We want a folding table for small balconies that hangs on the railing, with no legs on the floor. It's for two people in a flat who want breakfast outside and the floor back afterwards. I need at least 540 x 360 mm of top, and it should carry 15 kg anywhere, even on the free edge. Empty, it should sit within 2 degrees of level. Folded, it shouldn't stand more than 80 mm into the balcony from the railing. One person has to open and fold it without tools and without loose bits to lose.

Railings vary a lot. Handrails and parapets run from 50 to 170 mm wide, about a metre high, with balusters or a wall below that are flush with the inner face. Tenants can't drill into any of it. The height of the top should be adjustable from about level with the handrail to 125 mm below it, in steps of 65 mm at most. The buyer fits it with one key from the box. It stays out in rain and sun, so water mustn't stand on it, and it mustn't drop as its joints age. Keep it under 5.5 kg so that one person can hang it.

We plan 10,000 a year, at a factory cost of no more than 25 euros, packed. Our own garden furniture factory will make it. They are woodworkers: there's no welding and no money for press tools, and nobody has time to fit each table by hand.

**Design reasoning**

**What hangs on the railing**

Fifteen kilograms is about 150 N, and I size for it on the free edge. The table weighs about 50 N. With no legs, the load tips the table about the handrail, so something must hook over the rail's outer side while the foot of the table presses on the balusters.

With a 410 mm top, the overhang is about 90 Nm. At the highest setting the foot is only 0.37 m below the handrail contact, so the horizontal push is 90 / 0.37 = 245 N. A load at one side can put all of it, and the 200 N of weight, on one hook.

**Holding a railing of unknown width**

A fixed hook fits one railing. A screw clamp needs a threaded spindle and a welded frame, which this factory can't make. I use two wooden L shapes a side, with their arms lying next to each other. The outer arm has a slot and slides on two M6 bolts, which clamp it to the inner one.

The slide is 51 mm and opens the hook from 104 to 155 mm, wood to wood. One long slot for the whole range would make the arm 45 mm longer. A third threaded insert, 45 mm further back, does the same job and takes the opening to 200 mm. The rear leg is slotted too, so the L can be turned round for a thicker parapet, from 191 to 313 mm.

Closing on a 50 mm handrail would push these arms about 34 mm in front of the folded top, 95 mm from the railing. I stop at 104 mm, and narrower handrails get a pair of wooden packers, 52 mm thick. Two M6 bolts hold each one to the railing side of a rear leg, and a rebate clears the brace there. The leg's slot starts 72 mm below the arm, so both bolts clamp solid wood. Across the slot, they would pull on a wall 5.75 mm thick, which breaks at about 370 N, and an M6 bolt tightened to only 1 Nm pulls about 800 N. The packers are 25 mm wide, which leaves 8.5 mm of wood on each side of the holes for their inserts.

Each upright has five holes 55 mm apart. Two neighbouring holes take the bolts, which gives four heights.

**Propping the top**

Chains need an anchor above the table. At the highest setting the surface is 22 mm above the underside of the hook arms, so there is none. Two side brackets would hold the corners better, but double the hinges and the handling. I choose one bracket on a centre post, which folds into the 25 mm thickness of the back frame.

Half the frame leaves 273 mm between posts, so the bracket's arm is 266 mm long. It carries the top 243 mm from the hinge line, with (150 x 413 + 25 x 208) / 243 = 276 N. The bracket's hinges are 215 mm apart and see 276 x 246 / 215 = 316 N each.

Without a strut, the tenon between post and arm would take 276 x 225 Nmm on about 930 mm³, or 67 MPa. A 28 x 18 mm strut at 45 degrees meets the arm under the load and turns this into about 425 N of compression.

**Catching the bracket without a loose part**

A block under the top has a notch that drops over the arm. Its low side is 12 mm deep, so the free edge must rise 20 mm to release it. The other side is 30 mm deep and stops the arm at 96 degrees, under the middle of the top. The top can be lifted 5.5 degrees past level, and that cheek still reaches the arm. If the arm is left short, a push runs it up a ramp and into the notch. Folded, a magnet in the arm holds it to a steel plate.

**The corner that everything hangs from**

The front corner of a hook sees about 200 x 0.10 + 245 x 0.02 = 25 Nm. On the upright's tenon alone, with about 410 mm³, that is 61 MPa, and it relies on glue. A bought brace this narrow is 2 mm thick and far too weak.

I add a bent angle of 12 x 5 mm bar in S355. Alone it would see 25,000 / 50 = 500 MPa and yield. It doesn't work alone: the upright's shoulder presses on the arm while the angle pulls. I estimate about 250 MPa with no glue at all, still to be tested. The countersunk hole by the bend leaves only half the section modulus, and its stress must be worked out. If a 170 mm parapet bears at its outer edge, the corner sees 200 x 0.17 + 290 x 0.02 = 40 Nm, or about 400 MPa, and the bar yields: it must be thicker. The angle is sunk 4 mm into the arm and 2 mm into the upright, and stands 3 mm proud of the upright and 1 mm proud of the arm. The rear corner sees only 5 Nm, so a bought brace backs its tenon.

**A top that drains and keeps its shape**

A solid board 410 mm wide would hold water and move several millimetres with the seasons. Sixteen slats, 31 x 10 mm with 3.8 mm gaps, drain and move about half a millimetre each. Their tenons are glued into two long rails, so no fastener shows.

A 70 x 23 mm batten crosses under them. It halves their span, stiffens the top against twist and bears on the bracket.

**Making 10,000 in a wood shop**

All the wood is oiled acacia, which is dense and lasts outdoors. Blanks are ripped, moulded on four sides and crosscut. To hold the cost, 12 of the 18 wooden shapes share one 18 mm dimension. Tenons and mortises are routed with the same 2.5 mm corner radius, so each tenon fills its mortise without hand fitting, with 0.2 mm for glue. Holes are drilled in jigs.

The front angle is the only steel part we make: cut, bent, drilled and countersunk in a jig, tumbled and zinc plated. Hinges, rear braces, the stop plate, magnet, inserts, bolts, washers, screws, dowels and brads are bought, which avoids tooling. Every bolt takes the same 4 mm key, which is bought too and packed in the box.

**Order of assembly**

1. Screw the block to the batten, glue the batten between the stiles, add slats and long rails, and press. Glue the bracket.
2. Glue the three posts into the lower rail, close the frame with the upper rail, and lock the centre post's long tenon with a screw from behind.
3. Glue the hook halves and pin the front ones with brads.
4. Sand and oil, then fit the magnet, inserts, angles and hinges.
5. Hinge the top to the frame, hang the bracket on its loose pins, fit the stop plate and try the fold.
6. The buyer bolts on the uprights, then the sliding arms and, for a handrail under 99 mm, the packers.

**Check against the brief**

- Top size: met, 600 x 410 mm against 540 x 360 mm.
- 15 kg anywhere: to be tested, once the front angle is thicker. The sums are for 150 N. I estimate a drop of 4 mm with the load at mid-edge and 13 mm at a corner, the price of a single bracket.
- Level within 2 degrees: met, as the hooks close on the railing from about 99 mm between the steel angles, and from 49 mm with the packers. Without them, the slope on a 50 mm handrail would be about 52 / 552, or 5.4 degrees, at the lowest setting, and 52 / 387, or 7.7 degrees, at the highest. With the hooks closed, the proud front steel leaves at most 3 / 311, or 0.6 degrees.
- Folded depth of 80 mm: met, at 61 mm, or under 70 mm where a wall pushes on the catch block. Without the packers, the frame would lean out on a 50 mm handrail, up to about 110 mm at the highest setting.
- Railings of 50 to 170 mm: met. At the wide end there are 195 mm between the steels. At the narrow end the packers, which come in the box and are fixed with the same key, stand 50 mm past the rear steel. They turn the 99 to 150 mm between the steels into 49 to 100 mm, at a little extra cost.
- Height: met in 55 mm steps, against 65 mm, with the surface 143, 88 and 33 mm below the handrail or 22 mm above it.
- Opening without tools or loose parts: met. Lifting the free edge takes about 13 N.
- One key, no drilling: met, with the 4 mm key in the box.
- Rain: the slats drain, but water can stand on the flat batten under their gaps, which needs sloping grooves there. Life outdoors, and the corner with its glue gone, are to be tested. The slide holds by friction alone, so its grip after the wood shrinks must be worked out.
- Mass: not shown yet, about 5.1 kg with the packers against 5.5 kg. That is 6.5 litres of wood at 700 kg/m³ and 0.6 kg of steel. At 750 kg/m³ the margin is gone, so the wood we buy must be weighed and kept below that.
- Cost: not costed. The packed table must be priced against the 25 euros before release. The shared stock and bought fittings serve it.

Weak spots remain. The catch block's deep cheek stands 5 mm behind the folded frame, so against a wall, or a baluster just there, the top hangs about 1 degree out. Only 5 mm of wood lies under the front insert of the fixed arm, so the first batch must be checked for splits. The table isn't made to be leant or sat on. People will lean on it all the same, and with no glue the front angle yields at about 355 / 250 = 1.4 times the 25 Nm I size for, which is short of the 40 Nm on a 170 mm parapet. That need is missed. Before release, a load must be set for someone leaning on the free edge, the hooks, bracket and hinges must be sized for it, and the table must be tested to sag rather than drop if someone sits there. The model doesn't have this yet: its hooks, bracket and hinges are sized only for the 15 kg load.

design.py (build123d, millimetres) builds the pieces and their assembly, and ends with product, the parts list, where each made piece names the folder of its shop programs. Its other words: bodies: what moves as one, the first standing still; joins: how the copies of a body hold; joints: a tree, each at 0 in the pose drawn; after: joints that move first; holds_by: the pair that keeps a setting, or hand, or load; stops: copies that meet at the end of a range; order: each copy with the way it comes from, and how far; show: about six seconds of the product at work; stands: false if it is held, hung or bolted down; mounted: what a wall, door or bench holds; carries: the load of its use; yearly: how many are made in a year; spec: the ratings, loads, sizes and flows of such a product.

FILE: design.py
"""Folding balcony table in oiled acacia: a slatted top on a back frame, a swing bracket and two adjustable hooks."""
from math import asin, atan2, degrees, hypot, sqrt

from build123d import *


STOCK = 18  # thickness of most strips
EDGE_R, SANDED = 2, 0.5  # eased edges; the bevel that sanding leaves on a sawn end

# Round-edged tenons that fill their mortises: length, width, thickness between the cheeks
SLAT_TENON = (10, 25, 6)
STILE_TENON = (13, 15, 22)
BATTEN_TENON = (14, 62, 14)
POST_TENON = (13, 13, 12)
CENTRE_TENON = (23, 16, 12)  # at the centre post's head, where the bracket's load hangs
BRACKET_TENON = (23, 27, 8)
UPRIGHT_TENON = (23, 16, 10)  # flush with the front angle's seat; 7 mm of the arm stay ahead of it
LEG_TENON = (23, 14, 9)  # flush with the inside of the hook
GLUE_GAP, GLUE_ROOM = 0.2, 1  # taken off a tenon's width and thickness; left under its tip
TENON_R = 2.5  # corners of tenon and mortise
HAUNCH = 1.5  # a corner tenon stands back from the end of its rail

# Bought parts
HINGE_L, LEAF_W, LEAF_T, KNUCKLE_D, KNUCKLES = 65, 20, 1.5, 6, 5
HINGE_SCREW_OFF, HINGE_SCREW_PITCH, LEAF_HOLE_D = 11.5, 24, 4.2
HEAVY_LEAF_T, HEAVY_KNUCKLE_D, PIN_HEAD_D, PIN_HEAD_H = 2, 8, 6.5, 1.5  # the bracket's loose-pin hinges
BOLT_D, BOLT_HEAD_D, BOLT_HEAD_H, BOLT_KEY = 6, 12, 2.5, 4  # M6 connector bolt for a 4 mm hexagon key
HEIGHT_BOLT_L, CLAMP_BOLT_L = 30, 35
WASHER_D, WASHER_T, WASHER_BORE = 18, 1.6, 6.4  # ISO 7093 M6
SPRING_D, SPRING_T, SPRING_W = 11.8, 1.6, 2.5  # DIN 127 B M6, pressed flat; it follows the wood as it shrinks
INSERT_D, INSERT_L, INSERT_HOLE_D = 10, 15, 8  # M6 insert for wood
SCREW_D, SCREW_HEAD_D = 3.5, 7  # countersunk wood screws
SCREW_L, MID_SCREW_L, LONG_SCREW_L = 16, 20, 30
PILOT_D, PILOT_DEPTH, LONG_PILOT_DEPTH, CLEARANCE_D = 2.5, 15, 29, 3.8
STOUT_D, STOUT_HEAD_D, STOUT_L = 4, 8, 25  # the front angle's countersunk wood screws
STOUT_PILOT_D, STOUT_PILOT_DEPTH, STOUT_CLEARANCE_D = 2.8, 20.5, 4.2
ANGLE_W, ANGLE_HOLE_AT, ANGLE_T, ANGLE_R, ANGLE_HOLE_D = 16, 10, 2, 1.5, 4.6  # corner brace with round ends
PLATE_L, PLATE_W, PLATE_T, PLATE_PITCH = 60, 16, 2, 15  # mending plate with four holes
MAGNET_D, MAGNET_T, MAGNET_HOLE_D = 8, 3, 8.1
DOWEL_D, DOWEL_L, DOWEL_HOLE_D, DOWEL_DEPTH = 8, 30, 8.1, 16
BRAD_D, BRAD_L, BRAD_HEAD_D = 1, 15, 1.5

# Top, hanging down with its face at y = 0
TOP_L, TOP_W, TOP_T, STILE_W = 600, 410, 30, 20
SLATS, SLAT_W, SLAT_R = 16, 31, 1.5
SLAT_T = 10
SLAT_L = TOP_W - 2 * STOCK
BATTEN_L = TOP_L - 2 * STILE_W
SLAT_PITCH = (BATTEN_L + SLAT_W) / (SLATS + 1)
SLAT_XS = [(i - (SLATS - 1) / 2) * SLAT_PITCH for i in range(SLATS)]
SLAT_TENON_Y = SLAT_T - (SLAT_TENON[2] - GLUE_GAP) / 2  # barefaced: flush with the slat's back
STILE_X = (TOP_L - STILE_W) / 2

# Back frame
FRAME_T, UPPER_RAIL_H, FRAME_Z, HINGE_X = 25, 35, 37, 173
FRAME_Y = TOP_T + KNUCKLE_D / 2  # front face, over the hinge pins
FRAME_MID = FRAME_Y + FRAME_T / 2
HINGE_Z = TOP_W + KNUCKLE_D / 2
POST_FOOT, POST_HEAD = FRAME_Z + STOCK, TOP_W + KNUCKLE_D
POST_L, POST_Z, POST_X = POST_HEAD - POST_FOOT, (POST_HEAD + POST_FOOT) / 2, (TOP_L - STOCK) / 2
UPPER_RAIL_Z = POST_HEAD + UPPER_RAIL_H / 2
HINGE_SCREW_XS = [s * HINGE_X + i * HINGE_SCREW_PITCH for s in (-1, 1) for i in (-1, 0, 1)]
TOP_PILOT_OFF, FRAME_PILOT_OFF = HINGE_SCREW_OFF - (KNUCKLE_D + STOCK) / 2, FRAME_T / 2 - HINGE_SCREW_OFF  # from the middle of each rail
TENON_SCREW_UP = 10  # a screw from behind locks the centre post's tenon in the upper rail

# Swing bracket: hinged to the centre post, and folded to its left, flush with the back of the frame
BRACKET_ARM_L, HEAD_ROOM, PLAY = 266, KNUCKLE_D / 2, 2
BRACKET_W, FOOT_ROOM = 35, 5
FRAME_BACK = FRAME_Y + FRAME_T
BRACKET_Y = FRAME_BACK - STOCK / 2
PIVOT_X, PIVOT_Y = -(STOCK + HEAVY_KNUCKLE_D) / 2, 36.5
PIVOT_ZS = (100, 315)  # the upper pin can be drawn out under the rail
PIVOT_SCREW_Y = PIVOT_Y + HINGE_SCREW_OFF
PIVOT_SCREW_ZS = [z + i * HINGE_SCREW_PITCH for z in PIVOT_ZS for i in (-1, 0, 1)]
BRACKET_EDGE, BRACKET_HEAD = PIVOT_X - HEAVY_KNUCKLE_D / 2, POST_HEAD - HEAD_ROOM
CORNER_X, CORNER_Z = BRACKET_EDGE - BRACKET_W, BRACKET_HEAD - BRACKET_W  # inside the bracket's corner
BRACKET_POST_L = CORNER_Z - POST_FOOT - FOOT_ROOM
BRACKET_POST_X, BRACKET_POST_Z = CORNER_X + BRACKET_W / 2, CORNER_Z - BRACKET_POST_L / 2
BRACKET_ARM_X, BRACKET_ARM_Z = -STOCK / 2 - PLAY - BRACKET_ARM_L / 2, CORNER_Z + BRACKET_W / 2
RELIEF_L, RELIEF_DEPTH, RELIEF_AT = 78, 6, BRACKET_ARM_X + HINGE_X  # lets the arm pass under the left hinge
STRUT_W, STRUT_RUN, DOWEL_RUN = 28, 190, 182  # at 45 degrees; the runs start in the corner
STRUT_L = STRUT_RUN * sqrt(2)
POST_DOWEL_AT, ARM_DOWEL_AT = BRACKET_POST_L / 2 - DOWEL_RUN, BRACKET_ARM_X - CORNER_X + DOWEL_RUN
STRUT_DOWELS = [((s * DOWEL_RUN / sqrt(2), (STRUT_RUN - DOWEL_RUN) / sqrt(2), 0), (s, 1, 0)) for s in (-1, 1)]

# A plate behind the upper rail stops the folded bracket, and a magnet in the arm keeps it there
PLATE_X, PLATE_Z = -262, 419
PLATE_HOLES = [(i - 1.5) * PLATE_PITCH for i in range(4)]
PLATE_SCREW_ZS, MAGNET_Z = [PLATE_Z + z for z in PLATE_HOLES[2:]], PLATE_Z - PLATE_PITCH
MAGNET_AT = (BRACKET_ARM_X - PLATE_X, MAGNET_Z - BRACKET_ARM_Z, STOCK / 2)

# Batten: wide, so that it stiffens the top against twist. Folded, it lies on the centre post; open, on the bracket's arm
BATTEN_W, BATTEN_TENON_Y = 70, 18
BATTEN_T = FRAME_Y - SLAT_T
BATTEN_Y = SLAT_T + BATTEN_T / 2

# Catch block on the batten's edge: the arm runs up its ramp, meets the tall cheek and is caught in the notch.
# Folded, the notch straddles the centre post, and the low cheek lies in a housing of the bracket's post
BLOCK_L, BLOCK_T, BLOCK_SCREW_XS = 130, 15, (-35, 35)
LOW_CHEEK, TALL_CHEEK, CHEEK_W = 12, 30, 8  # the tall one stops the arm however high the top is lifted
NOTCH_LEFT, NOTCH_RIGHT = BRACKET_EDGE, STOCK / 2 + PLAY  # the lower hinge pin can be drawn out through it
BLOCK_H = BATTEN_T + TALL_CHEEK
BLOCK_Y, BLOCK_Z = SLAT_T + BLOCK_H / 2, (TOP_W - BATTEN_W - BLOCK_T) / 2
NOTCH_FLOOR, CHEEK_TOP = FRAME_Y - 1 - BLOCK_Y, FRAME_Y + LOW_CHEEK - BLOCK_Y  # from the block's middle; the batten bears, not the floor
RAMP = [(-BLOCK_L / 2, NOTCH_FLOOR), (NOTCH_LEFT - CHEEK_W, CHEEK_TOP)]
HOUSING_L, HOUSING_DEPTH, HOUSING_AT = BLOCK_T + 2 * PLAY, 6, BLOCK_Z - BRACKET_POST_Z

# Hooks
UPRIGHT_L, UPRIGHT_FOOT, HEIGHT_HOLES, HEIGHT_PITCH, HEIGHT_HOLE_D = 275, 314, 5, 55, 6.5
ARM_L, ARM_H, ARM_HOLES, ARM_PITCH, ARM_HOLE_END = 165, 28, 3, 45, 24
SLOT_W, ARM_SLOT_L, ARM_SLOT_END = 6.5, 96, 18  # M6 bolts run in it; lengths go to the centres of the round ends
LEG_L, LEG_SLOT_L, LEG_SLOT_END = 265, 167, 22.5  # the slot stays below the packer's bolts
HOOK_SET = 12  # how far the sliding arms stand forward
BRAD_OFFS, BRAD_UP = (-1.5, 3.5), 6  # two brads, shot in after gluing, pin the upright's tenon
UPRIGHT_X, SLIDE_X = (TOP_L + STOCK) / 2, (TOP_L + 3 * STOCK) / 2
UPRIGHT_Z, ARM_Z = UPRIGHT_FOOT + UPRIGHT_L / 2, UPRIGHT_FOOT + UPRIGHT_L  # the arms' underside lies on the handrail
ARM_Y, ARM_MID = FRAME_Y + ARM_L / 2, ARM_Z + ARM_H / 2
LEG_FACE = FRAME_Y + ARM_L - HOOK_SET - STOCK
HEIGHT_XS = [(i - (HEIGHT_HOLES - 1) / 2) * HEIGHT_PITCH for i in range(HEIGHT_HOLES)]
HEIGHT_BOLT_ZS = [UPRIGHT_Z + x for x in HEIGHT_XS[:2]]
ARM_HOLE_XS = [ARM_L / 2 - ARM_HOLE_END - i * ARM_PITCH for i in range(ARM_HOLES)]
CLAMP_YS = [ARM_Y + x for x in ARM_HOLE_XS[1:]]
ARM_SLOT_AT = (ARM_L - ARM_SLOT_L) / 2 - ARM_SLOT_END
LEG_SLOT_AT = LEG_SLOT_END - (LEG_L - LEG_SLOT_L) / 2
ARM_PILOT_AT, LEG_PILOT_AT = STOCK + ANGLE_HOLE_AT - ARM_L / 2, LEG_L / 2 - ANGLE_HOLE_AT
LEG_TENON_Y = (STOCK - LEG_TENON[1] + GLUE_GAP) / 2

# Packers: bolted to the rear legs for handrails under 99 mm, and rebated over the corner angles
PACKER_L, PACKER_W, PACKER_T = 70, FRAME_T, 52
PACKER_DROP = 4  # keeps them clear of the steel under both arms
PACKER_REBATE_L, PACKER_REBATE_DEPTH = 16, 3
PACKER_Z = ARM_Z - PACKER_DROP - PACKER_L / 2
PACKER_BOLT_ZS = [ARM_Z - 34, ARM_Z - 59]

# Front angle: a bent flat bar inside the hook's front corner, which it carries even if the glue fails.
# It is sunk in seats under the arm and in the upright's back. Its lengths run from its outer corner
BAR_W, BAR_T, BAR_R = 12, 5, 7.5
BAR_ARM_L, BAR_ARM_HOLES = 60, (17, 51)  # either side of the first insert
BAR_LEG_L, BAR_LEG_HOLES = 80, (47, 71)  # between the two upper height holes
SEAT_W, SEAT_ROOM = BAR_W + 0.5, 5  # the routed seats run on past each end of a leg
ARM_SEAT_DEPTH, UPRIGHT_SEAT_DEPTH = 4, 2  # they leave wood under the insert and for the tenon
BAR_Y, BAR_Z = FRAME_BACK - UPRIGHT_SEAT_DEPTH, ARM_Z + ARM_SEAT_DEPTH
ARM_SEAT_AT, ARM_SEAT_L = BAR_Y + BAR_ARM_L / 2 - ARM_Y, BAR_ARM_L + 2 * SEAT_ROOM
UPRIGHT_SEAT_AT, UPRIGHT_SEAT_L = BAR_Z - BAR_LEG_L / 2 - UPRIGHT_Z, BAR_LEG_L + 2 * SEAT_ROOM
FIXED_PILOT_XS, UPRIGHT_PILOT_XS = [BAR_Y + at - ARM_Y for at in BAR_ARM_HOLES], [BAR_Z - at - UPRIGHT_Z for at in BAR_LEG_HOLES]
UPRIGHT_TENON_Y = (FRAME_T - UPRIGHT_TENON[1] + GLUE_GAP) / 2 - UPRIGHT_SEAT_DEPTH

# Mortises of each piece: the tenon, and its place along and across the face
TOP_RAIL_MORTISES = [(SLAT_TENON, [(x, SLAT_TENON_Y - TOP_T / 2) for x in SLAT_XS]),
                     (STILE_TENON, [(s * (STILE_X - HAUNCH), 0) for s in (-1, 1)])]
LOWER_RAIL_MORTISES = [(POST_TENON, [(s * (POST_X - HAUNCH), 0) for s in (-1, 0, 1)])]
UPPER_RAIL_MORTISES = [(POST_TENON, [(s * (POST_X - HAUNCH), 0) for s in (-1, 1)]), (CENTRE_TENON, [(0, 0)])]
STILE_MORTISES = [(BATTEN_TENON, [(0, TOP_T / 2 - BATTEN_TENON_Y)])]
BRACKET_MORTISES = [(BRACKET_TENON, [(BRACKET_ARM_X - BRACKET_POST_X, 0)])]
FIXED_ARM_MORTISES = [(UPRIGHT_TENON, [((FRAME_T - ARM_L) / 2 + UPRIGHT_TENON_Y, 0)])]
SLIDING_ARM_MORTISES = [(LEG_TENON, [((STOCK - ARM_L) / 2 + LEG_TENON_Y, 0)])]

RIGHT, LEFT, BACK, FRONT, UP, DOWN = (1, 0, 0), (-1, 0, 0), (0, 1, 0), (0, -1, 0), (0, 0, 1), (0, 0, -1)
ABOVE, BELOW = (Align.CENTER, Align.CENTER, Align.MIN), (Align.CENTER, Align.CENTER, Align.MAX)


def place(x, y, z, along=RIGHT, face=UP):
    """A place whose x axis runs `along` and whose z axis points to `face`."""
    return Location(Plane((x, y, z), x_dir=along, z_dir=face))


def strip(length, width, height, eased_ends=()):
    """A moulded strip with its grain along x; the ends named (-1, 1) are eased like its edges."""
    with BuildPart() as part:
        Box(length, width, height)
        ends = [edge for edge in part.edges() if any(s * edge.center().X > length / 4 for s in eased_ends)]
        fillet(list(part.edges().filter_by(Axis.X)) + ends, EDGE_R)
    return part.part


def sawn_strip(length, width, height):
    """A strip whose ends are only sawn and sanded."""
    with BuildPart() as part:
        add(strip(length, width, height))
        chamfer([edge for edge in part.edges() if abs(edge.center().X) > length / 4], SANDED)
    return part.part


def tenons(size, between, ends=(-1, 1), y=0, z=0, lead_in=0):
    """Tenons on shoulders that lie `between` apart."""
    length, width, thickness = size
    with BuildPart() as part:
        for s in ends:
            with BuildSketch(Plane.YZ.offset(s * between / 2)):
                with Locations((y, z)):
                    RectangleRounded(width - GLUE_GAP, thickness - GLUE_GAP, TENON_R)
            extrude(amount=s * length)
            if lead_in:
                fillet(part.faces().sort_by(Axis.X, reverse=s > 0)[0].edges(), lead_in)
    return part.part


def mortises(rows, face):
    """The routed pockets of one face."""
    with BuildPart() as part:
        for (length, width, thickness), points in rows:
            with BuildSketch(Plane(face)):
                with Locations(*points):
                    RectangleRounded(width, thickness, TENON_R)
            extrude(amount=-length - GLUE_ROOM)
    return part.part


def make_front_rail():
    with BuildPart() as rail:
        add(sawn_strip(TOP_L, TOP_T, STOCK))
        add(mortises(TOP_RAIL_MORTISES, place(0, 0, STOCK / 2)), mode=Mode.SUBTRACT)
    return rail.part


def make_hinge_rail():
    with BuildPart() as rail:
        add(make_front_rail())
        with Locations(*[place(x, TOP_T / 2, TOP_PILOT_OFF, face=BACK) for x in HINGE_SCREW_XS]):
            Cylinder(PILOT_D / 2, PILOT_DEPTH, align=BELOW, mode=Mode.SUBTRACT)
    return rail.part


def make_stile():
    with BuildPart() as stile:
        add(strip(SLAT_L, STILE_W, TOP_T))
        add(tenons(STILE_TENON, SLAT_L, y=HAUNCH))
        add(mortises(STILE_MORTISES, place(0, STILE_W / 2, 0, face=BACK)), mode=Mode.SUBTRACT)
    return stile.part


def make_slat():
    with BuildPart() as slat:
        Box(SLAT_L, SLAT_W, SLAT_T)
        fillet(slat.edges().filter_by(Axis.X) + slat.edges().filter_by(Axis.Y).group_by(Axis.Z)[-1], SLAT_R)
        add(tenons(SLAT_TENON, SLAT_L, z=SLAT_T / 2 - SLAT_TENON_Y, lead_in=SLAT_R))
    return slat.part


def make_batten():
    with BuildPart() as batten:
        add(strip(BATTEN_L, BATTEN_W, BATTEN_T))
        add(tenons(BATTEN_TENON, BATTEN_L, z=BATTEN_TENON_Y - BATTEN_Y))
        with Locations(*[place(x, BATTEN_W / 2, 0, face=BACK) for x in BLOCK_SCREW_XS]):
            Cylinder(PILOT_D / 2, LONG_SCREW_L - BLOCK_T + 1, align=BELOW, mode=Mode.SUBTRACT)
    return batten.part


def make_catch_block():
    with BuildPart() as block:
        add(sawn_strip(BLOCK_L, BLOCK_H, BLOCK_T))
        with BuildSketch():
            Polygon(*RAMP, (NOTCH_LEFT, CHEEK_TOP), (NOTCH_LEFT, NOTCH_FLOOR), (NOTCH_RIGHT, NOTCH_FLOOR),
                    (NOTCH_RIGHT, BLOCK_H / 2), (-BLOCK_L / 2, BLOCK_H / 2), align=None)
        extrude(amount=BLOCK_T, both=True, mode=Mode.SUBTRACT)
        with Locations(*[place(x, BATTEN_Y - BLOCK_Y, -BLOCK_T / 2, face=DOWN) for x in BLOCK_SCREW_XS]):
            CounterSinkHole(CLEARANCE_D / 2, SCREW_HEAD_D / 2, BLOCK_T, 90)
    return block.part


def make_lower_rail():
    with BuildPart() as rail:
        add(sawn_strip(TOP_L, FRAME_T, STOCK))
        add(mortises(LOWER_RAIL_MORTISES, place(0, 0, STOCK / 2)), mode=Mode.SUBTRACT)
    return rail.part


def make_upper_rail():
    with BuildPart() as rail:
        add(strip(TOP_L, FRAME_T, UPPER_RAIL_H, (-1, 1)))
        add(mortises(UPPER_RAIL_MORTISES, place(0, 0, UPPER_RAIL_H / 2)), mode=Mode.SUBTRACT)
        with Locations(*[(x, FRAME_PILOT_OFF, UPPER_RAIL_H / 2) for x in HINGE_SCREW_XS],
                       *[place(PLATE_X, -FRAME_T / 2, UPPER_RAIL_Z - z, face=FRONT) for z in PLATE_SCREW_ZS]):
            Cylinder(PILOT_D / 2, PILOT_DEPTH, align=BELOW, mode=Mode.SUBTRACT)
        with Locations(place(0, -FRAME_T / 2, UPPER_RAIL_H / 2 - TENON_SCREW_UP, face=FRONT)):
            CounterSinkHole(CLEARANCE_D / 2, SCREW_HEAD_D / 2, MID_SCREW_L + 1, 90)
    return rail.part


def make_side_post():
    with BuildPart() as post:
        add(strip(POST_L, STOCK, FRAME_T))
        add(tenons(POST_TENON, POST_L, y=HAUNCH))
        with Locations(*[place(z - POST_Z, 0, 0, face=BACK) for z in HEIGHT_BOLT_ZS]):
            Hole(INSERT_HOLE_D / 2)
    return post.part


def make_centre_post():
    with BuildPart() as post:
        add(strip(POST_L, STOCK, FRAME_T))
        add(tenons(POST_TENON, POST_L, (-1,)))
        add(tenons(CENTRE_TENON, POST_L, (1,)))
        with Locations((POST_L / 2 + TENON_SCREW_UP, 0, 0)):
            Hole(PILOT_D / 2)
        with Locations(*[place(z - POST_Z, -STOCK / 2, PIVOT_SCREW_Y - FRAME_MID, face=FRONT) for z in PIVOT_SCREW_ZS]):
            Cylinder(PILOT_D / 2, PILOT_DEPTH, align=BELOW, mode=Mode.SUBTRACT)
    return post.part


def make_bracket_post():
    with BuildPart() as post:
        add(strip(BRACKET_POST_L, BRACKET_W, STOCK))
        add(tenons(BRACKET_TENON, BRACKET_POST_L, (1,)))
        with Locations((HOUSING_AT, 0, STOCK / 2)):
            Box(HOUSING_L, BRACKET_W, HOUSING_DEPTH, align=BELOW, mode=Mode.SUBTRACT)
        with Locations(place(POST_DOWEL_AT, BRACKET_W / 2, 0, face=BACK)):
            Cylinder(DOWEL_HOLE_D / 2, DOWEL_DEPTH, align=BELOW, mode=Mode.SUBTRACT)
        with Locations(*[place(z - BRACKET_POST_Z, -BRACKET_W / 2, BRACKET_Y - PIVOT_SCREW_Y, face=FRONT) for z in PIVOT_SCREW_ZS]):
            Cylinder(PILOT_D / 2, LONG_PILOT_DEPTH, align=BELOW, mode=Mode.SUBTRACT)
    return post.part


def make_bracket_arm():
    with BuildPart() as arm:
        add(sawn_strip(BRACKET_ARM_L, BRACKET_W, STOCK))
        add(mortises(BRACKET_MORTISES, place(0, -BRACKET_W / 2, 0, face=FRONT)), mode=Mode.SUBTRACT)
        with Locations(place(RELIEF_AT, BRACKET_W / 2, 0, face=BACK)):
            Box(RELIEF_L, STOCK, RELIEF_DEPTH, align=BELOW, mode=Mode.SUBTRACT)
        with Locations(place(ARM_DOWEL_AT, -BRACKET_W / 2, 0, face=FRONT)):
            Cylinder(DOWEL_HOLE_D / 2, DOWEL_DEPTH, align=BELOW, mode=Mode.SUBTRACT)
        with Locations(MAGNET_AT):
            Cylinder(MAGNET_HOLE_D / 2, MAGNET_T, align=BELOW, mode=Mode.SUBTRACT)
    return arm.part


def make_strut():
    with BuildPart() as strut:
        add(strip(STRUT_L + 2 * STRUT_W, STRUT_W, STOCK))
        for point, normal in STRUT_DOWELS:
            split(bisect_by=Plane(point, z_dir=normal), keep=Keep.BOTTOM)
            with Locations(place(*point, UP, normal)):
                Cylinder(DOWEL_HOLE_D / 2, DOWEL_DEPTH, align=BELOW, mode=Mode.SUBTRACT)
    return strut.part

def make_upright():
    with BuildPart() as upright:
        add(strip(UPRIGHT_L, FRAME_T, STOCK, (-1,)))
        add(tenons(UPRIGHT_TENON, UPRIGHT_L, (1,), y=UPRIGHT_TENON_Y))
        with Locations(*[(x, 0) for x in HEIGHT_XS]):
            Hole(HEIGHT_HOLE_D / 2)
        with BuildSketch(Plane(place(UPRIGHT_SEAT_AT, FRAME_T / 2, 0, face=BACK))):
            RectangleRounded(UPRIGHT_SEAT_L, SEAT_W, TENON_R)
        extrude(amount=-UPRIGHT_SEAT_DEPTH, mode=Mode.SUBTRACT)
        with Locations(*[place(x, FRAME_T / 2 - UPRIGHT_SEAT_DEPTH, 0, face=BACK) for x in UPRIGHT_PILOT_XS]):
            Cylinder(STOUT_PILOT_D / 2, STOUT_PILOT_DEPTH, align=BELOW, mode=Mode.SUBTRACT)
    return upright.part

def make_fixed_arm():
    with BuildPart() as arm:
        add(strip(ARM_L, STOCK, ARM_H, (-1, 1)))
        add(mortises(FIXED_ARM_MORTISES, place(0, 0, ARM_H / 2)), mode=Mode.SUBTRACT)
        with Locations(*[place(x, 0, 0, face=BACK) for x in ARM_HOLE_XS]):
            Hole(INSERT_HOLE_D / 2)
        with BuildSketch(Plane(place(ARM_SEAT_AT, 0, ARM_H / 2))):
            RectangleRounded(ARM_SEAT_L, SEAT_W, TENON_R)
        extrude(amount=-ARM_SEAT_DEPTH, mode=Mode.SUBTRACT)
        with Locations(*[(x, 0, ARM_H / 2 - ARM_SEAT_DEPTH) for x in FIXED_PILOT_XS]):
            Cylinder(STOUT_PILOT_D / 2, STOUT_PILOT_DEPTH, align=BELOW, mode=Mode.SUBTRACT)
    return arm.part


def make_sliding_arm():
    with BuildPart() as arm:
        add(strip(ARM_L, STOCK, ARM_H, (-1, 1)))
        add(mortises(SLIDING_ARM_MORTISES, place(0, 0, ARM_H / 2)), mode=Mode.SUBTRACT)
        with BuildSketch(Plane.XZ):
            with Locations((ARM_SLOT_AT, 0)):
                SlotCenterToCenter(ARM_SLOT_L, SLOT_W)
        extrude(amount=STOCK, both=True, mode=Mode.SUBTRACT)
        with Locations((ARM_PILOT_AT, 0, ARM_H / 2)):
            Cylinder(PILOT_D / 2, PILOT_DEPTH, align=BELOW, mode=Mode.SUBTRACT)
    return arm.part


def make_rear_leg():
    with BuildPart() as leg:
        add(strip(LEG_L, STOCK, STOCK, (-1,)))
        add(tenons(LEG_TENON, LEG_L, (1,), y=LEG_TENON_Y))
        with BuildSketch():  # takes the clamp bolts when the L is turned round for a thick parapet
            with Locations((LEG_SLOT_AT, 0)):
                SlotCenterToCenter(LEG_SLOT_L, SLOT_W)
        extrude(amount=STOCK, both=True, mode=Mode.SUBTRACT)
        with Locations(*[place(z - ARM_Z + LEG_L / 2, 0, 0, face=BACK) for z in PACKER_BOLT_ZS]):
            Hole(HEIGHT_HOLE_D / 2)
        with Locations(place(LEG_PILOT_AT, STOCK / 2, 0, face=BACK)):
            Cylinder(PILOT_D / 2, PILOT_DEPTH, align=BELOW, mode=Mode.SUBTRACT)
    return leg.part


def make_packer():
    with BuildPart() as packer:
        add(sawn_strip(PACKER_L, PACKER_W, PACKER_T))
        with Locations((PACKER_L / 2, 0, PACKER_T / 2)):  # half of this box lies beyond the end
            Box(2 * PACKER_REBATE_L, PACKER_W, PACKER_REBATE_DEPTH, align=BELOW, mode=Mode.SUBTRACT)
        with Locations(*[(z - PACKER_Z, 0, PACKER_T / 2) for z in PACKER_BOLT_ZS]):
            Cylinder(INSERT_HOLE_D / 2, INSERT_L + 1, align=BELOW, mode=Mode.SUBTRACT)
    return packer.part


def bent_strip(along_y, along_z, width, thickness, radius):
    """Two legs square to each other, with their outer corner on the x axis."""
    with BuildPart() as part:
        with BuildSketch(Plane.YZ) as section:
            Polygon((0, 0), (along_y, 0), (along_y, thickness), (thickness, thickness), (thickness, along_z), (0, along_z), align=None)
            fillet(section.vertices().sort_by_distance((thickness, thickness))[0], radius)
            fillet(section.vertices().sort_by_distance((0, 0))[0], radius + thickness)
        extrude(amount=width / 2, both=True)
    return part.part


def make_corner_angle():
    leg = ANGLE_HOLE_AT + ANGLE_W / 2
    with BuildPart() as angle:
        add(bent_strip(leg, leg, ANGLE_W, ANGLE_T, ANGLE_R))
        for face in (place(0, ANGLE_HOLE_AT, ANGLE_T), place(0, ANGLE_T, ANGLE_HOLE_AT, LEFT, BACK)):
            with BuildSketch(Plane(face)):  # round end
                Rectangle(ANGLE_W, ANGLE_W, align=(Align.CENTER, Align.MIN))
                Circle(ANGLE_W / 2, mode=Mode.SUBTRACT)
            extrude(amount=-ANGLE_T, mode=Mode.SUBTRACT)
            with Locations(face):
                CounterSinkHole(ANGLE_HOLE_D / 2, SCREW_HEAD_D / 2, ANGLE_T, 90)
    return angle.part


def make_front_angle():
    with BuildPart() as angle:
        add(bent_strip(BAR_ARM_L, BAR_LEG_L, BAR_W, BAR_T, BAR_R))
        with Locations(*[(0, at, BAR_T) for at in BAR_ARM_HOLES], *[place(0, BAR_T, at, face=BACK) for at in BAR_LEG_HOLES]):
            CounterSinkHole(STOUT_CLEARANCE_D / 2, STOUT_HEAD_D / 2, BAR_T, 90)
    return angle.part


def make_stop_plate():
    with BuildPart() as plate:
        with BuildSketch():
            SlotOverall(PLATE_L, PLATE_W)
        extrude(amount=PLATE_T)
        with Locations(*[(x, 0, PLATE_T) for x in PLATE_HOLES]):
            CounterSinkHole(LEAF_HOLE_D / 2, SCREW_HEAD_D / 2, PLATE_T, 90)
    return plate.part


def hinge_leaf(first, thickness, knuckle, play=0.03):
    """One leaf, with its back on z = 0 and every second knuckle rolled round a pin along x."""
    pitch, gap = HINGE_L / KNUCKLES, 0.2
    with BuildPart() as leaf:
        with Locations((0, knuckle / 2 + gap, 0)):
            Box(HINGE_L, LEAF_W - knuckle / 2 - gap, thickness, align=(Align.CENTER, Align.MIN, Align.MIN))
        for k in range(first, KNUCKLES, 2):
            with BuildSketch(Plane.YZ.offset((k + 0.5) * pitch - HINGE_L / 2)):
                Rectangle(knuckle, thickness, align=Align.MIN)
                with Locations((0, knuckle / 2)):
                    Circle(knuckle / 2)
                    Circle(knuckle / 2 - thickness + play, mode=Mode.SUBTRACT)
            extrude(amount=pitch / 2 - first * gap, both=True)
        with Locations(*[(i * HINGE_SCREW_PITCH, HINGE_SCREW_OFF, thickness) for i in (-1, 0, 1)]):
            CounterSinkHole(LEAF_HOLE_D / 2, SCREW_HEAD_D / 2, thickness, 90)
    return leaf.part


def make_fixed_leaf():
    with BuildPart() as leaf:
        add(hinge_leaf(0, LEAF_T, KNUCKLE_D, play=0))
        with Locations(place(0, 0, KNUCKLE_D / 2, UP, RIGHT)):
            Cylinder(KNUCKLE_D / 2 - LEAF_T, HINGE_L)
    return leaf.part


def make_moving_leaf():
    return hinge_leaf(1, LEAF_T, KNUCKLE_D)


def make_post_leaf():
    return hinge_leaf(0, HEAVY_LEAF_T, HEAVY_KNUCKLE_D)


def make_bracket_leaf():
    return hinge_leaf(1, HEAVY_LEAF_T, HEAVY_KNUCKLE_D)


def make_pivot_pin():
    with BuildPart() as pin:
        Cylinder(PIN_HEAD_D / 2, PIN_HEAD_H, align=ABOVE)
        Cylinder(HEAVY_KNUCKLE_D / 2 - HEAVY_LEAF_T, HINGE_L, align=BELOW)
        chamfer(pin.edges().sort_by(Axis.Z)[0], 0.6)
    return pin.part


def connector_bolt(length):
    with BuildPart() as bolt:
        with BuildSketch():
            Circle(BOLT_HEAD_D / 2)
        extrude(amount=BOLT_HEAD_H)
        fillet(bolt.edges().sort_by(Axis.Z)[-1], BOLT_HEAD_H / 2)
        Cylinder(BOLT_D / 2, length, align=BELOW)
        chamfer(bolt.edges().sort_by(Axis.Z)[0], 0.6)
        with BuildSketch(Plane.XY.offset(BOLT_HEAD_H)):
            RegularPolygon(BOLT_KEY / 2, 6, major_radius=False)
        extrude(amount=-3, mode=Mode.SUBTRACT)
    return bolt.part


def make_height_bolt():
    return connector_bolt(HEIGHT_BOLT_L)


def make_clamp_bolt():
    return connector_bolt(CLAMP_BOLT_L)


def make_screw(length, d=SCREW_D, head=SCREW_HEAD_D):
    with BuildPart() as screw:
        with BuildSketch(Plane.XZ):
            Polygon((0, 0), (0, -length), (0.15, -length), (d / 2, 1.2 * d - length), (d / 2, (d - head) / 2), (head / 2, 0), align=None)
        revolve(axis=Axis.Z)
        with BuildSketch():  # cross recess
            Rectangle(d, 0.8)
            Rectangle(0.8, d)
        extrude(amount=-1.4, mode=Mode.SUBTRACT)
    return screw.part


def ring(outside, bore, height):
    with BuildPart() as part:
        Cylinder(outside / 2, height, align=ABOVE)
        Hole(bore / 2)
    return part.part


def make_clamp_washer():
    return ring(WASHER_D, WASHER_BORE, WASHER_T)


def make_spring_washer():
    with BuildPart() as washer:
        add(ring(SPRING_D, SPRING_D - 2 * SPRING_W, SPRING_T))
        with Locations(Location((SPRING_D / 2, 0, SPRING_T / 2), (30, 0, 0))):  # slanting split
            Box(SPRING_D / 2, 0.4, 4 * SPRING_T, mode=Mode.SUBTRACT)
    return washer.part


def make_insert():
    with BuildPart() as insert:
        Cylinder(INSERT_D / 2, INSERT_L, align=BELOW)
        Hole(BOLT_D / 2)
        Box(INSERT_D, 1.5, 2, align=BELOW, mode=Mode.SUBTRACT)  # driving slot
    return insert.part


def make_magnet():
    with BuildPart() as magnet:
        Cylinder(MAGNET_D / 2, MAGNET_T, align=ABOVE)
        chamfer(magnet.edges().filter_by(GeomType.CIRCLE), 0.15)
    return magnet.part


def make_dowel():
    with BuildPart() as dowel:
        Cylinder(DOWEL_D / 2, DOWEL_L)
        chamfer(dowel.edges().filter_by(GeomType.CIRCLE), 1)
    return dowel.part


def make_brad():
    with BuildPart() as brad:
        with BuildSketch(Plane.XZ):
            Polygon((0, 0), (0, -BRAD_L), (BRAD_D / 2, 1.6 - BRAD_L), (BRAD_D / 2, -1.1), (BRAD_HEAD_D / 2, -0.5), (BRAD_HEAD_D / 2, 0), align=None)
        revolve(axis=Axis.Z)
    return brad.part


SIDES = (-1, 1)  # left, right
CLAMP_X = SLIDE_X + STOCK / 2  # outer face of a sliding arm

if __name__ == "__main__":
    stile, slat, side_post, upright, fixed_arm = make_stile(), make_slat(), make_side_post(), make_upright(), make_fixed_arm()
    sliding_arm, rear_leg, angle, front_angle = make_sliding_arm(), make_rear_leg(), make_corner_angle(), make_front_angle()
    fixed_leaf, moving_leaf, post_leaf, bracket_leaf = make_fixed_leaf(), make_moving_leaf(), make_post_leaf(), make_bracket_leaf()
    height_bolt, clamp_bolt, washer, spring_washer = make_height_bolt(), make_clamp_bolt(), make_clamp_washer(), make_spring_washer()
    screw, mid_screw, long_screw = make_screw(SCREW_L), make_screw(MID_SCREW_L), make_screw(LONG_SCREW_L)
    stout_screw = make_screw(STOUT_L, STOUT_D, STOUT_HEAD_D)
    insert, pin, dowel, brad, packer = make_insert(), make_pivot_pin(), make_dowel(), make_brad(), make_packer()
    assembly = Compound(children=[
        place(0, FRAME_MID, UPPER_RAIL_Z, face=DOWN) * make_upper_rail(),  # Upper rail-1
        place(0, FRAME_MID, FRAME_Z + STOCK / 2) * make_lower_rail(),  # Lower rail-1
        *[place(s * POST_X, FRAME_MID, POST_Z, UP, (0, -s, 0)) * side_post for s in SIDES],  # Side post
        place(0, FRAME_MID, POST_Z, UP, BACK) * make_centre_post(),  # Centre post-1
        place(0, FRAME_BACK, POST_HEAD + TENON_SCREW_UP, face=BACK) * mid_screw,  # Tenon screw-1
        place(0, TOP_T / 2, TOP_W - STOCK / 2, LEFT, DOWN) * make_hinge_rail(),  # Hinge rail-1
        place(0, TOP_T / 2, STOCK / 2) * make_front_rail(),  # Front rail-1
        *[place(s * STILE_X, TOP_T / 2, TOP_W / 2, (0, 0, -s), BACK) * stile for s in SIDES],  # Stile
        *[place(x, SLAT_T / 2, TOP_W / 2, UP, FRONT) * slat for x in SLAT_XS],  # Slat
        place(0, BATTEN_Y, TOP_W / 2, face=BACK) * make_batten(),  # Batten-1
        place(0, BLOCK_Y, BLOCK_Z) * make_catch_block(),  # Catch block-1
        *[place(x, BATTEN_Y, BLOCK_Z - BLOCK_T / 2, face=DOWN) * long_screw for x in BLOCK_SCREW_XS],  # Block screw
        *[place(s * HINGE_X, FRAME_Y, POST_HEAD, LEFT, DOWN) * fixed_leaf for s in SIDES],  # Fixed leaf
        *[place(s * HINGE_X, TOP_T, HINGE_Z, RIGHT, BACK) * moving_leaf for s in SIDES],  # Moving leaf
        *[place(x, FRAME_Y + HINGE_SCREW_OFF, POST_HEAD - LEAF_T, face=DOWN) * screw for x in HINGE_SCREW_XS],  # Frame screw
        *[place(x, TOP_T + LEAF_T, HINGE_Z - HINGE_SCREW_OFF, face=BACK) * screw for x in HINGE_SCREW_XS],  # Top screw
        place(BRACKET_POST_X, BRACKET_Y, BRACKET_POST_Z, UP, FRONT) * make_bracket_post(),  # Bracket post-1
        place(BRACKET_ARM_X, BRACKET_Y, BRACKET_ARM_Z, LEFT, BACK) * make_bracket_arm(),  # Bracket arm-1
        place(CORNER_X - STRUT_RUN / 2, BRACKET_Y, CORNER_Z - STRUT_RUN / 2, (-1, 0, 1), BACK) * make_strut(),  # Strut-1
        place(CORNER_X - DOWEL_RUN, BRACKET_Y, CORNER_Z) * dowel,  # Dowel-1
        place(CORNER_X, BRACKET_Y, CORNER_Z - DOWEL_RUN, UP, RIGHT) * dowel,  # Dowel-2
        *[place(-STOCK / 2, PIVOT_Y, z, UP, LEFT) * post_leaf for z in PIVOT_ZS],  # Post leaf
        *[place(BRACKET_EDGE, PIVOT_Y, z, DOWN, RIGHT) * bracket_leaf for z in PIVOT_ZS],  # Bracket leaf
        *[place(PIVOT_X, PIVOT_Y, z + HINGE_L / 2) * pin for z in PIVOT_ZS],  # Pivot pin
        *[place(-STOCK / 2 - HEAVY_LEAF_T, PIVOT_SCREW_Y, z, UP, LEFT) * screw for z in PIVOT_SCREW_ZS],  # Post screw
        *[place(BRACKET_EDGE + HEAVY_LEAF_T, PIVOT_SCREW_Y, z, UP, RIGHT) * long_screw for z in PIVOT_SCREW_ZS],  # Bracket screw
        place(PLATE_X, FRAME_BACK, MAGNET_Z, face=FRONT) * make_magnet(),  # Magnet-1
        place(PLATE_X, FRAME_BACK, PLATE_Z, UP, BACK) * make_stop_plate(),  # Stop plate-1
        *[place(PLATE_X, FRAME_BACK + PLATE_T, z, face=BACK) * screw for z in PLATE_SCREW_ZS],  # Plate screw
        *[place(s * UPRIGHT_X, FRAME_MID, UPRIGHT_Z, UP, LEFT) * upright for s in SIDES],  # Upright
        *[place(s * UPRIGHT_X, ARM_Y, ARM_MID, BACK, DOWN) * fixed_arm for s in SIDES],  # Fixed arm
        *[place(s * TOP_L / 2, FRAME_MID + y, ARM_Z + BRAD_UP, UP, (-s, 0, 0)) * brad for s in SIDES for y in BRAD_OFFS],  # Brad
        *[place(s * SLIDE_X, ARM_Y - HOOK_SET, ARM_MID, FRONT, DOWN) * sliding_arm for s in SIDES],  # Sliding arm
        *[place(s * SLIDE_X, LEG_FACE + STOCK / 2, ARM_Z - LEG_L / 2, UP, RIGHT) * rear_leg for s in SIDES],  # Rear leg
        *[place(s * SLIDE_X, LEG_FACE, ARM_Z, face=DOWN) * angle for s in SIDES],  # Corner angle
        *[place(s * SLIDE_X, LEG_FACE - ANGLE_HOLE_AT, ARM_Z - ANGLE_T, face=DOWN) * screw for s in SIDES],  # Arm screw
        *[place(s * SLIDE_X, LEG_FACE - ANGLE_T, ARM_Z - ANGLE_HOLE_AT, face=FRONT) * screw for s in SIDES],  # Leg screw
        *[place(s * SLIDE_X, LEG_FACE - PACKER_T / 2, PACKER_Z, UP, BACK) * packer for s in SIDES],  # Packer
        *[place(s * SLIDE_X, LEG_FACE, z, UP, BACK) * insert for s in SIDES for z in PACKER_BOLT_ZS],  # Packer insert
        *[place(s * SLIDE_X, LEG_FACE + STOCK, z, UP, BACK) * height_bolt for s in SIDES for z in PACKER_BOLT_ZS],  # Packer bolt
        *[place(s * UPRIGHT_X, BAR_Y, BAR_Z, LEFT, DOWN) * front_angle for s in SIDES],  # Front angle
        *[place(s * UPRIGHT_X, BAR_Y + at, BAR_Z - BAR_T, face=DOWN) * stout_screw for s in SIDES for at in BAR_ARM_HOLES],  # Front arm screw
        *[place(s * UPRIGHT_X, BAR_Y + BAR_T, BAR_Z - at, face=BACK) * stout_screw for s in SIDES for at in BAR_LEG_HOLES],  # Upright screw
        *[place(s * TOP_L / 2, FRAME_MID, z, UP, (s, 0, 0)) * insert for s in SIDES for z in HEIGHT_BOLT_ZS],  # Post insert
        *[place(s * (UPRIGHT_X + STOCK / 2), ARM_Y + y, ARM_MID, UP, (s, 0, 0)) * insert for s in SIDES for y in ARM_HOLE_XS],  # Arm insert
        *[place(s * (UPRIGHT_X + STOCK / 2), FRAME_MID, z, UP, (s, 0, 0)) * height_bolt for s in SIDES for z in HEIGHT_BOLT_ZS],  # Height bolt
        *[place(s * CLAMP_X, y, ARM_MID, UP, (s, 0, 0)) * washer for s in SIDES for y in CLAMP_YS],  # Clamp washer
        *[place(s * (CLAMP_X + WASHER_T), y, ARM_MID, DOWN, (s, 0, 0)) * spring_washer for s in SIDES for y in CLAMP_YS],  # Spring washer

        *[place(s * (CLAMP_X + WASHER_T + SPRING_T), y, ARM_MID, UP, (s, 0, 0)) * clamp_bolt for s in SIDES for y in CLAMP_YS],  # Clamp bolt
    ])


def copies(name, last, first=1):
    return [f"{name}-{i}" for i in range(first, last + 1)]


def put(names, way, travel):
    return {"put": names, "from": way, "travel": travel}


def thread(male, d, pitch, length, start=0):
    return {"male": male, "d": d, "pitch": pitch, "from": [0, 0, start - length], "to": [0, 0, start]}


def turn_to_touch(across, along, gap):
    """Degrees through which a corner, `across` and `along` from a pivot, turns until it has moved across by `gap`."""
    return degrees(asin((across + gap) / hypot(across, along)) - atan2(across, along))


# Where each joint meets its stop
LIFT_END = 90 + turn_to_touch(-KNUCKLE_D / 2 - EDGE_R, FRAME_Y - EDGE_R, KNUCKLE_D / 2)
CHEEK_OFF, CHEEK_REACH = NOTCH_RIGHT - PIVOT_X, PIVOT_Y - FRAME_Y + HINGE_Z - BLOCK_Z + BLOCK_T / 2  # from the pivot, with the top open
SWING_END = 90 + turn_to_touch(-CHEEK_OFF, CHEEK_REACH, CHEEK_OFF + BRACKET_Y - STOCK / 2 - PIVOT_Y)
SLOT_MID, SLOT_REACH = ARM_Y - HOOK_SET - ARM_SLOT_AT, (ARM_SLOT_L + SLOT_W - BOLT_D) / 2
HOOK_RANGE = [CLAMP_YS[0] - SLOT_MID - SLOT_REACH, CLAMP_YS[1] - SLOT_MID + SLOT_REACH]

RATED, WEIGHT, TOP_WEIGHT, HAND = 150, 50, 25, 100  # newtons
LIFTED = 93.5  # a hand holds the top here while the bracket swings

# The open table with its rated load on the free edge, hung on a narrow handrail that lies against the rear legs: without packers, the worse case
HANDRAIL_Y, HANDRAIL_Z, EDGE_Y = LEG_FACE - 20, ARM_Z - 20, FRAME_Y - HINGE_Z
PROP_REACH = HINGE_Z - (TOP_W - BATTEN_W) / 2  # from the hinge to the batten's front edge
ON_PROP = (RATED * HINGE_Z + TOP_WEIGHT * (HINGE_Z - TOP_W / 2)) / PROP_REACH
HOOK_DOWN = (RATED + WEIGHT) / 2
HOOK_PULL = (RATED * (HANDRAIL_Y - EDGE_Y) + TOP_WEIGHT * TOP_W / 2 + WEIGHT * (HANDRAIL_Y - FRAME_Y)) / (HANDRAIL_Z - FRAME_Z) / 2

WOODEN = ["Upper rail", "Lower rail", "Side post", "Centre post", "Hinge rail", "Front rail", "Stile", "Slat", "Batten", "Catch block",
          "Bracket post", "Bracket arm", "Strut", "Upright", "Fixed arm", "Sliding arm", "Rear leg", "Packer"]
ACACIA = {"material": "acacia", "finish": "acacia"}
ZINC = {"material": "zinc steel", "finish": "zinc steel"}
STAINLESS = {"material": "stainless steel 304", "finish": "stainless steel"}
HINGE = {"bought": "butt hinge 65 x 40 x 1.5, steel, 3 screws a leaf", "grams": 20, **ZINC}
HEAVY_HINGE = {"bought": "loose-pin butt hinge 65 x 40 x 2, steel, 3 screws a leaf", **ZINC}
INSERT = {"bought": "slotted threaded insert for wood M6 x 15, outside 10, steel", "grams": 4, **ZINC,
          "threads": [thread(False, BOLT_D, 1, INSERT_L), thread(True, INSERT_D, -2.5, INSERT_L)]}

SCREWS = {SCREW_L: ["Frame", "Top", "Post", "Plate", "Arm", "Leg"], MID_SCREW_L: ["Tenon"], LONG_SCREW_L: ["Bracket", "Block"]}
HOOKS = [(1, "left hook", LEFT), (2, "right hook", RIGHT)]

product = {
    "name": "Folding balcony table",
    "yearly": 10000,
    "pieces": {
        **{name: {"folder": name.lower().replace(" ", "_"), **ACACIA} for name in WOODEN},
        **{f"{name} screw": {"bought": f"WOOD {SCREW_D}x{length}", **STAINLESS} for length, names in SCREWS.items() for name in names},
        **{name: {"bought": f"WOOD {STOUT_D}x{STOUT_L}", **STAINLESS} for name in ("Front arm screw", "Upright screw")},
        "Fixed leaf": HINGE, "Moving leaf": HINGE,
        "Post leaf": {**HEAVY_HINGE, "grams": 28}, "Bracket leaf": {**HEAVY_HINGE, "grams": 24}, "Pivot pin": {**HEAVY_HINGE, "grams": 7},
        "Corner angle": {"bought": "corner brace 18 x 18 x 16 x 2, round ends, 2 countersunk holes, zinc steel", "grams": 7, **ZINC},
        "Front angle": {"folder": "front_angle", "material": "structural steel S355", "finish": "zinc steel"},
        "Arm insert": INSERT, "Post insert": INSERT, "Packer insert": INSERT,
        "Stop plate": {"bought": "mending plate 60 x 16 x 2, 4 countersunk holes, zinc steel", "grams": 12, **ZINC},
        "Magnet": {"bought": "MAGNET 8x3"},
        **{name: {"bought": "furniture connector bolt M6 x 30, head 12, 4 mm hex socket, locking patch, zinc steel", "grams": 8, **ZINC,
                  "threads": [thread(True, BOLT_D, 1, HEIGHT_BOLT_L)]} for name in ("Height bolt", "Packer bolt")},
        "Clamp bolt": {"bought": "furniture connector bolt M6 x 35, head 12, 4 mm hex socket, zinc steel", "grams": 9, **ZINC,
                       "threads": [thread(True, BOLT_D, 1, CLAMP_BOLT_L)]},
        "Clamp washer": {"bought": "large or penny washer ISO7093 M6, 18 x 1.6, zinc steel", "grams": 2.8, **ZINC},
        "Spring washer": {"bought": "spring lock washer M6, DIN 127 B, 6.1 x 11.8 x 1.6", "grams": 0.9, **ZINC},
        "Dowel": {"bought": "acacia dowel 8 x 30", "grams": 1, **ACACIA},
        "Brad": {"bought": "nail 1 x 15, lost head 1.5, stainless steel", "grams": 0.1, **STAINLESS},
    },
    "bodies": {
        "frame": ["Upper rail-1"],
        "top": ["Hinge rail-1", "Front rail-1", "Batten-1", "Catch block-1", *copies("Block screw", 2), *copies("Stile", 2),
                *copies("Slat", SLATS), *copies("Moving leaf", 2), *copies("Top screw", 6)],
        "bracket": ["Bracket post-1", "Bracket arm-1", "Strut-1", "Magnet-1", *copies("Dowel", 2), *copies("Bracket leaf", 2), *copies("Bracket screw", 6)],
        **{hook: [f"{name}-{i}" for name in ("Sliding arm", "Rear leg", "Corner angle", "Arm screw", "Leg screw", "Packer")]
           + copies("Packer insert", 2 * i, 2 * i - 1) + copies("Packer bolt", 2 * i, 2 * i - 1) for i, hook, _ in HOOKS},
    },
    "joins": [  # waterproof D4 glue on wood, epoxy on the magnet
        *[[part, rail, "glue"] for part in copies("Stile", 2) + copies("Slat", SLATS) for rail in ("Hinge rail-1", "Front rail-1")],
        *[["Batten-1", stile, "glue"] for stile in copies("Stile", 2)],
        *[[post, rail, "glue"] for post in copies("Side post", 2) + ["Centre post-1"] for rail in ("Upper rail-1", "Lower rail-1")],
        ["Bracket arm-1", "Bracket post-1", "glue"], ["Dowel-1", "Bracket arm-1", "glue"], ["Dowel-2", "Bracket post-1", "glue"],
        *[[dowel, "Strut-1", "glue"] for dowel in copies("Dowel", 2)],
        ["Magnet-1", "Bracket arm-1", "glue"],
        *[[f"{leg}-{i}", f"{arm}-{i}", "glue"] for i in (1, 2) for leg, arm in (("Upright", "Fixed arm"), ("Rear leg", "Sliding arm"))],
    ],
    "joints": [
        # The top rests on the arm at 90 degrees with the bracket out, and hangs at 0; anywhere else a hand holds it
        {"name": "lift", "type": "hinge", "on": "frame", "moves": "top", "at": [0, FRAME_Y, HINGE_Z], "axis": LEFT,
         "range": [0, LIFT_END], "holds_by": ["Batten-1", "Bracket arm-1"]},
        # Folded, the magnet holds the bracket; out, it is caught in the block's notch
        {"name": "swing", "type": "hinge", "on": "frame", "moves": "bracket", "at": [PIVOT_X, PIVOT_Y, POST_Z], "axis": UP,
         "range": [0, SWING_END], "after": {"lift": LIFTED}, "holds_by": ["Catch block-1", "Bracket arm-1"]},
        # A hook slides once its two bolts are slackened, and opens from 104 to 155, less 52 with the packers. Moving bolts is no joint: the rear
        # inserts give up to 200, the L turned round 191 to 313, and the holes in the uprights four heights
        *[{"name": hook, "type": "slide", "on": "frame", "moves": hook, "at": [out[0] * SLIDE_X, ARM_Y, ARM_MID], "axis": BACK,
           "range": HOOK_RANGE, "holds_by": [f"Clamp washer-{2 * i}", f"Sliding arm-{i}"]} for i, hook, out in HOOKS],
    ],
    "stops": [
        {"joint": "lift", "at": 0, "between": ["Batten-1", "Centre post-1"]},
        {"joint": "lift", "at": LIFT_END, "between": ["Hinge rail-1", "Upper rail-1"]},
        {"joint": "swing", "at": 0, "between": ["Bracket arm-1", "Stop plate-1"]},
        {"joint": "swing", "at": SWING_END, "between": ["Bracket arm-1", "Catch block-1"]},
        *[{"joint": hook, "at": HOOK_RANGE[k], "between": [f"Sliding arm-{i}", f"Clamp bolt-{2 * i - 1 + k}"]} for i, hook, _ in HOOKS for k in (0, 1)],
    ],
    # Top, bracket, frame and hook halves are glued and oiled before their fittings go on; the buyer bolts on the hooks
    "order": [
        {"group": "top", "steps": [
            {"put": ["Batten-1"]}, put(["Catch block-1"], DOWN, 20), put(copies("Block screw", 2), DOWN, 35),
            put(["Stile-1"], LEFT, 20), put(["Stile-2"], RIGHT, 20), put(["Front rail-1"], DOWN, 20),
            put(copies("Slat", SLATS), UP, 400), put(["Hinge rail-1"], UP, 20)]},
        {"group": "bracket", "steps": [
            {"put": ["Bracket post-1"]}, put(["Dowel-2"], LEFT, 20), put(["Strut-1"], LEFT, 20), put(["Dowel-1"], UP, 20),
            put(["Bracket arm-1"], UP, 30), put(["Magnet-1"], BACK, 10),
            put(copies("Bracket leaf", 2), RIGHT, 10), put(copies("Bracket screw", 6), RIGHT, 35)]},
        {"put": ["Lower rail-1"]},
        put([*copies("Side post", 2), "Centre post-1"], UP, 20),
        put(["Upper rail-1"], UP, 30),
        put(["Tenon screw-1"], BACK, 25),
        put(copies("Post insert", 2), LEFT, 20),
        put(copies("Post insert", 4, 3), RIGHT, 20),
        put(copies("Post leaf", 2), FRONT, 30),
        put(copies("Post screw", 6), LEFT, 25),
        *[put([f"Fixed leaf-{i}", f"Moving leaf-{i}"], FRONT, 30) for i in (1, 2)],
        put(copies("Frame screw", 6), DOWN, 25),
        put(["@top"], FRONT, 40),
        put(copies("Top screw", 6), BACK, 45),
        {"put": ["@bracket"], "path": [[-HEAVY_LEAF_T - 1, 0, 0], [0, 40, 0]]},
        # The pins are dropped in from the front under the raised top; with the top folded they come from behind
        {"put": ["Pivot pin-1"], "path": [[0, 0, HINGE_L + 1], [0, 40, 0]]},
        {"put": ["Pivot pin-2"], "path": [[0, 0, HINGE_L + 1], [-60, 0, 0], [0, 0, -45], [0, 40, 0]]},
        put(["Stop plate-1"], BACK, 10),
        put(copies("Plate screw", 2), BACK, 25),
        *[step for i, hook, out in HOOKS for step in (
            {"group": f"{hook} front", "steps": [
                {"put": [f"Upright-{i}"]}, put([f"Fixed arm-{i}"], UP, 30), put(copies("Brad", 2 * i, 2 * i - 1), (-out[0], 0, 0), 20),
                put(copies("Arm insert", 3 * i, 3 * i - 2), out, 20),
                {"put": [f"Front angle-{i}"], "path": [[0, UPRIGHT_SEAT_DEPTH + 0.5, 0], [0, 0, -25]]},
                put(copies("Front arm screw", 2 * i, 2 * i - 1), DOWN, 30), put(copies("Upright screw", 2 * i, 2 * i - 1), BACK, 30)]},
            {"group": f"{hook} rear", "steps": [
                {"put": [f"Rear leg-{i}"]}, put([f"Sliding arm-{i}"], UP, 30), put([f"Corner angle-{i}"], (0, -1, -1), 25),
                put([f"Arm screw-{i}"], DOWN, 25), put([f"Leg screw-{i}"], FRONT, 25)]},
            {"group": f"{hook} packer", "steps": [
                {"put": [f"Packer-{i}"]}, put(copies("Packer insert", 2 * i, 2 * i - 1), BACK, 20)]},
            put([f"@{hook} front"], out, 30),
            put(copies("Height bolt", 2 * i, 2 * i - 1), out, 40),
            put([f"@{hook} rear"], out, 30),
            put(copies("Clamp washer", 2 * i, 2 * i - 1), out, 10),
            put(copies("Spring washer", 2 * i, 2 * i - 1), out, 10),
            put(copies("Clamp bolt", 2 * i, 2 * i - 1), out, 40),
            put([f"@{hook} packer"], FRONT, 20),
            put(copies("Packer bolt", 2 * i, 2 * i - 1), BACK, 40))],
    ],
    "show": [
        {"move": {"left hook": 42, "right hook": 42}, "seconds": 1},
        {"move": {"lift": LIFTED}, "seconds": 1.8},
        {"move": {"swing": SWING_END}, "seconds": 1.5},
        {"move": {"lift": 90}, "seconds": 0.7},
        {"move": {"left hook": 10, "right hook": 10}, "seconds": 1},
    ],
    "carries": [{"on": copies("Slat", SLATS), "newtons": RATED, "way": BACK}],  # square to the slats, as on the open top
    "stands": False,
    "mounted": ["Fixed arm-1", "Fixed arm-2"],  # they only lie on the handrail, and the lower rail leans on the railing
    "spec": {
        "size": [690, None, None], "grams": 5200,
        "loads": [
            {"on": "Bracket arm-1", "newtons": ON_PROP, "way": DOWN, "at": [PIVOT_X - PROP_REACH, BRACKET_Y, BRACKET_HEAD]},
            {"joint": "swing", "newtons": HAND},
            # The weight and the railing's push on the lower rail add up to a force through the handrail; a load at one side puts it all on one hook
            {"on": "Side post-1", "newtons": 2 * hypot(HOOK_PULL, HOOK_DOWN), "way": [0, -HOOK_PULL, -HOOK_DOWN], "at": [-POST_X, HANDRAIL_Y, HANDRAIL_Z]},
            {"on": "Rear leg-1", "newtons": HOOK_PULL, "way": BACK, "at": [-SLIDE_X, LEG_FACE, HANDRAIL_Z]},
        ],
    },
}
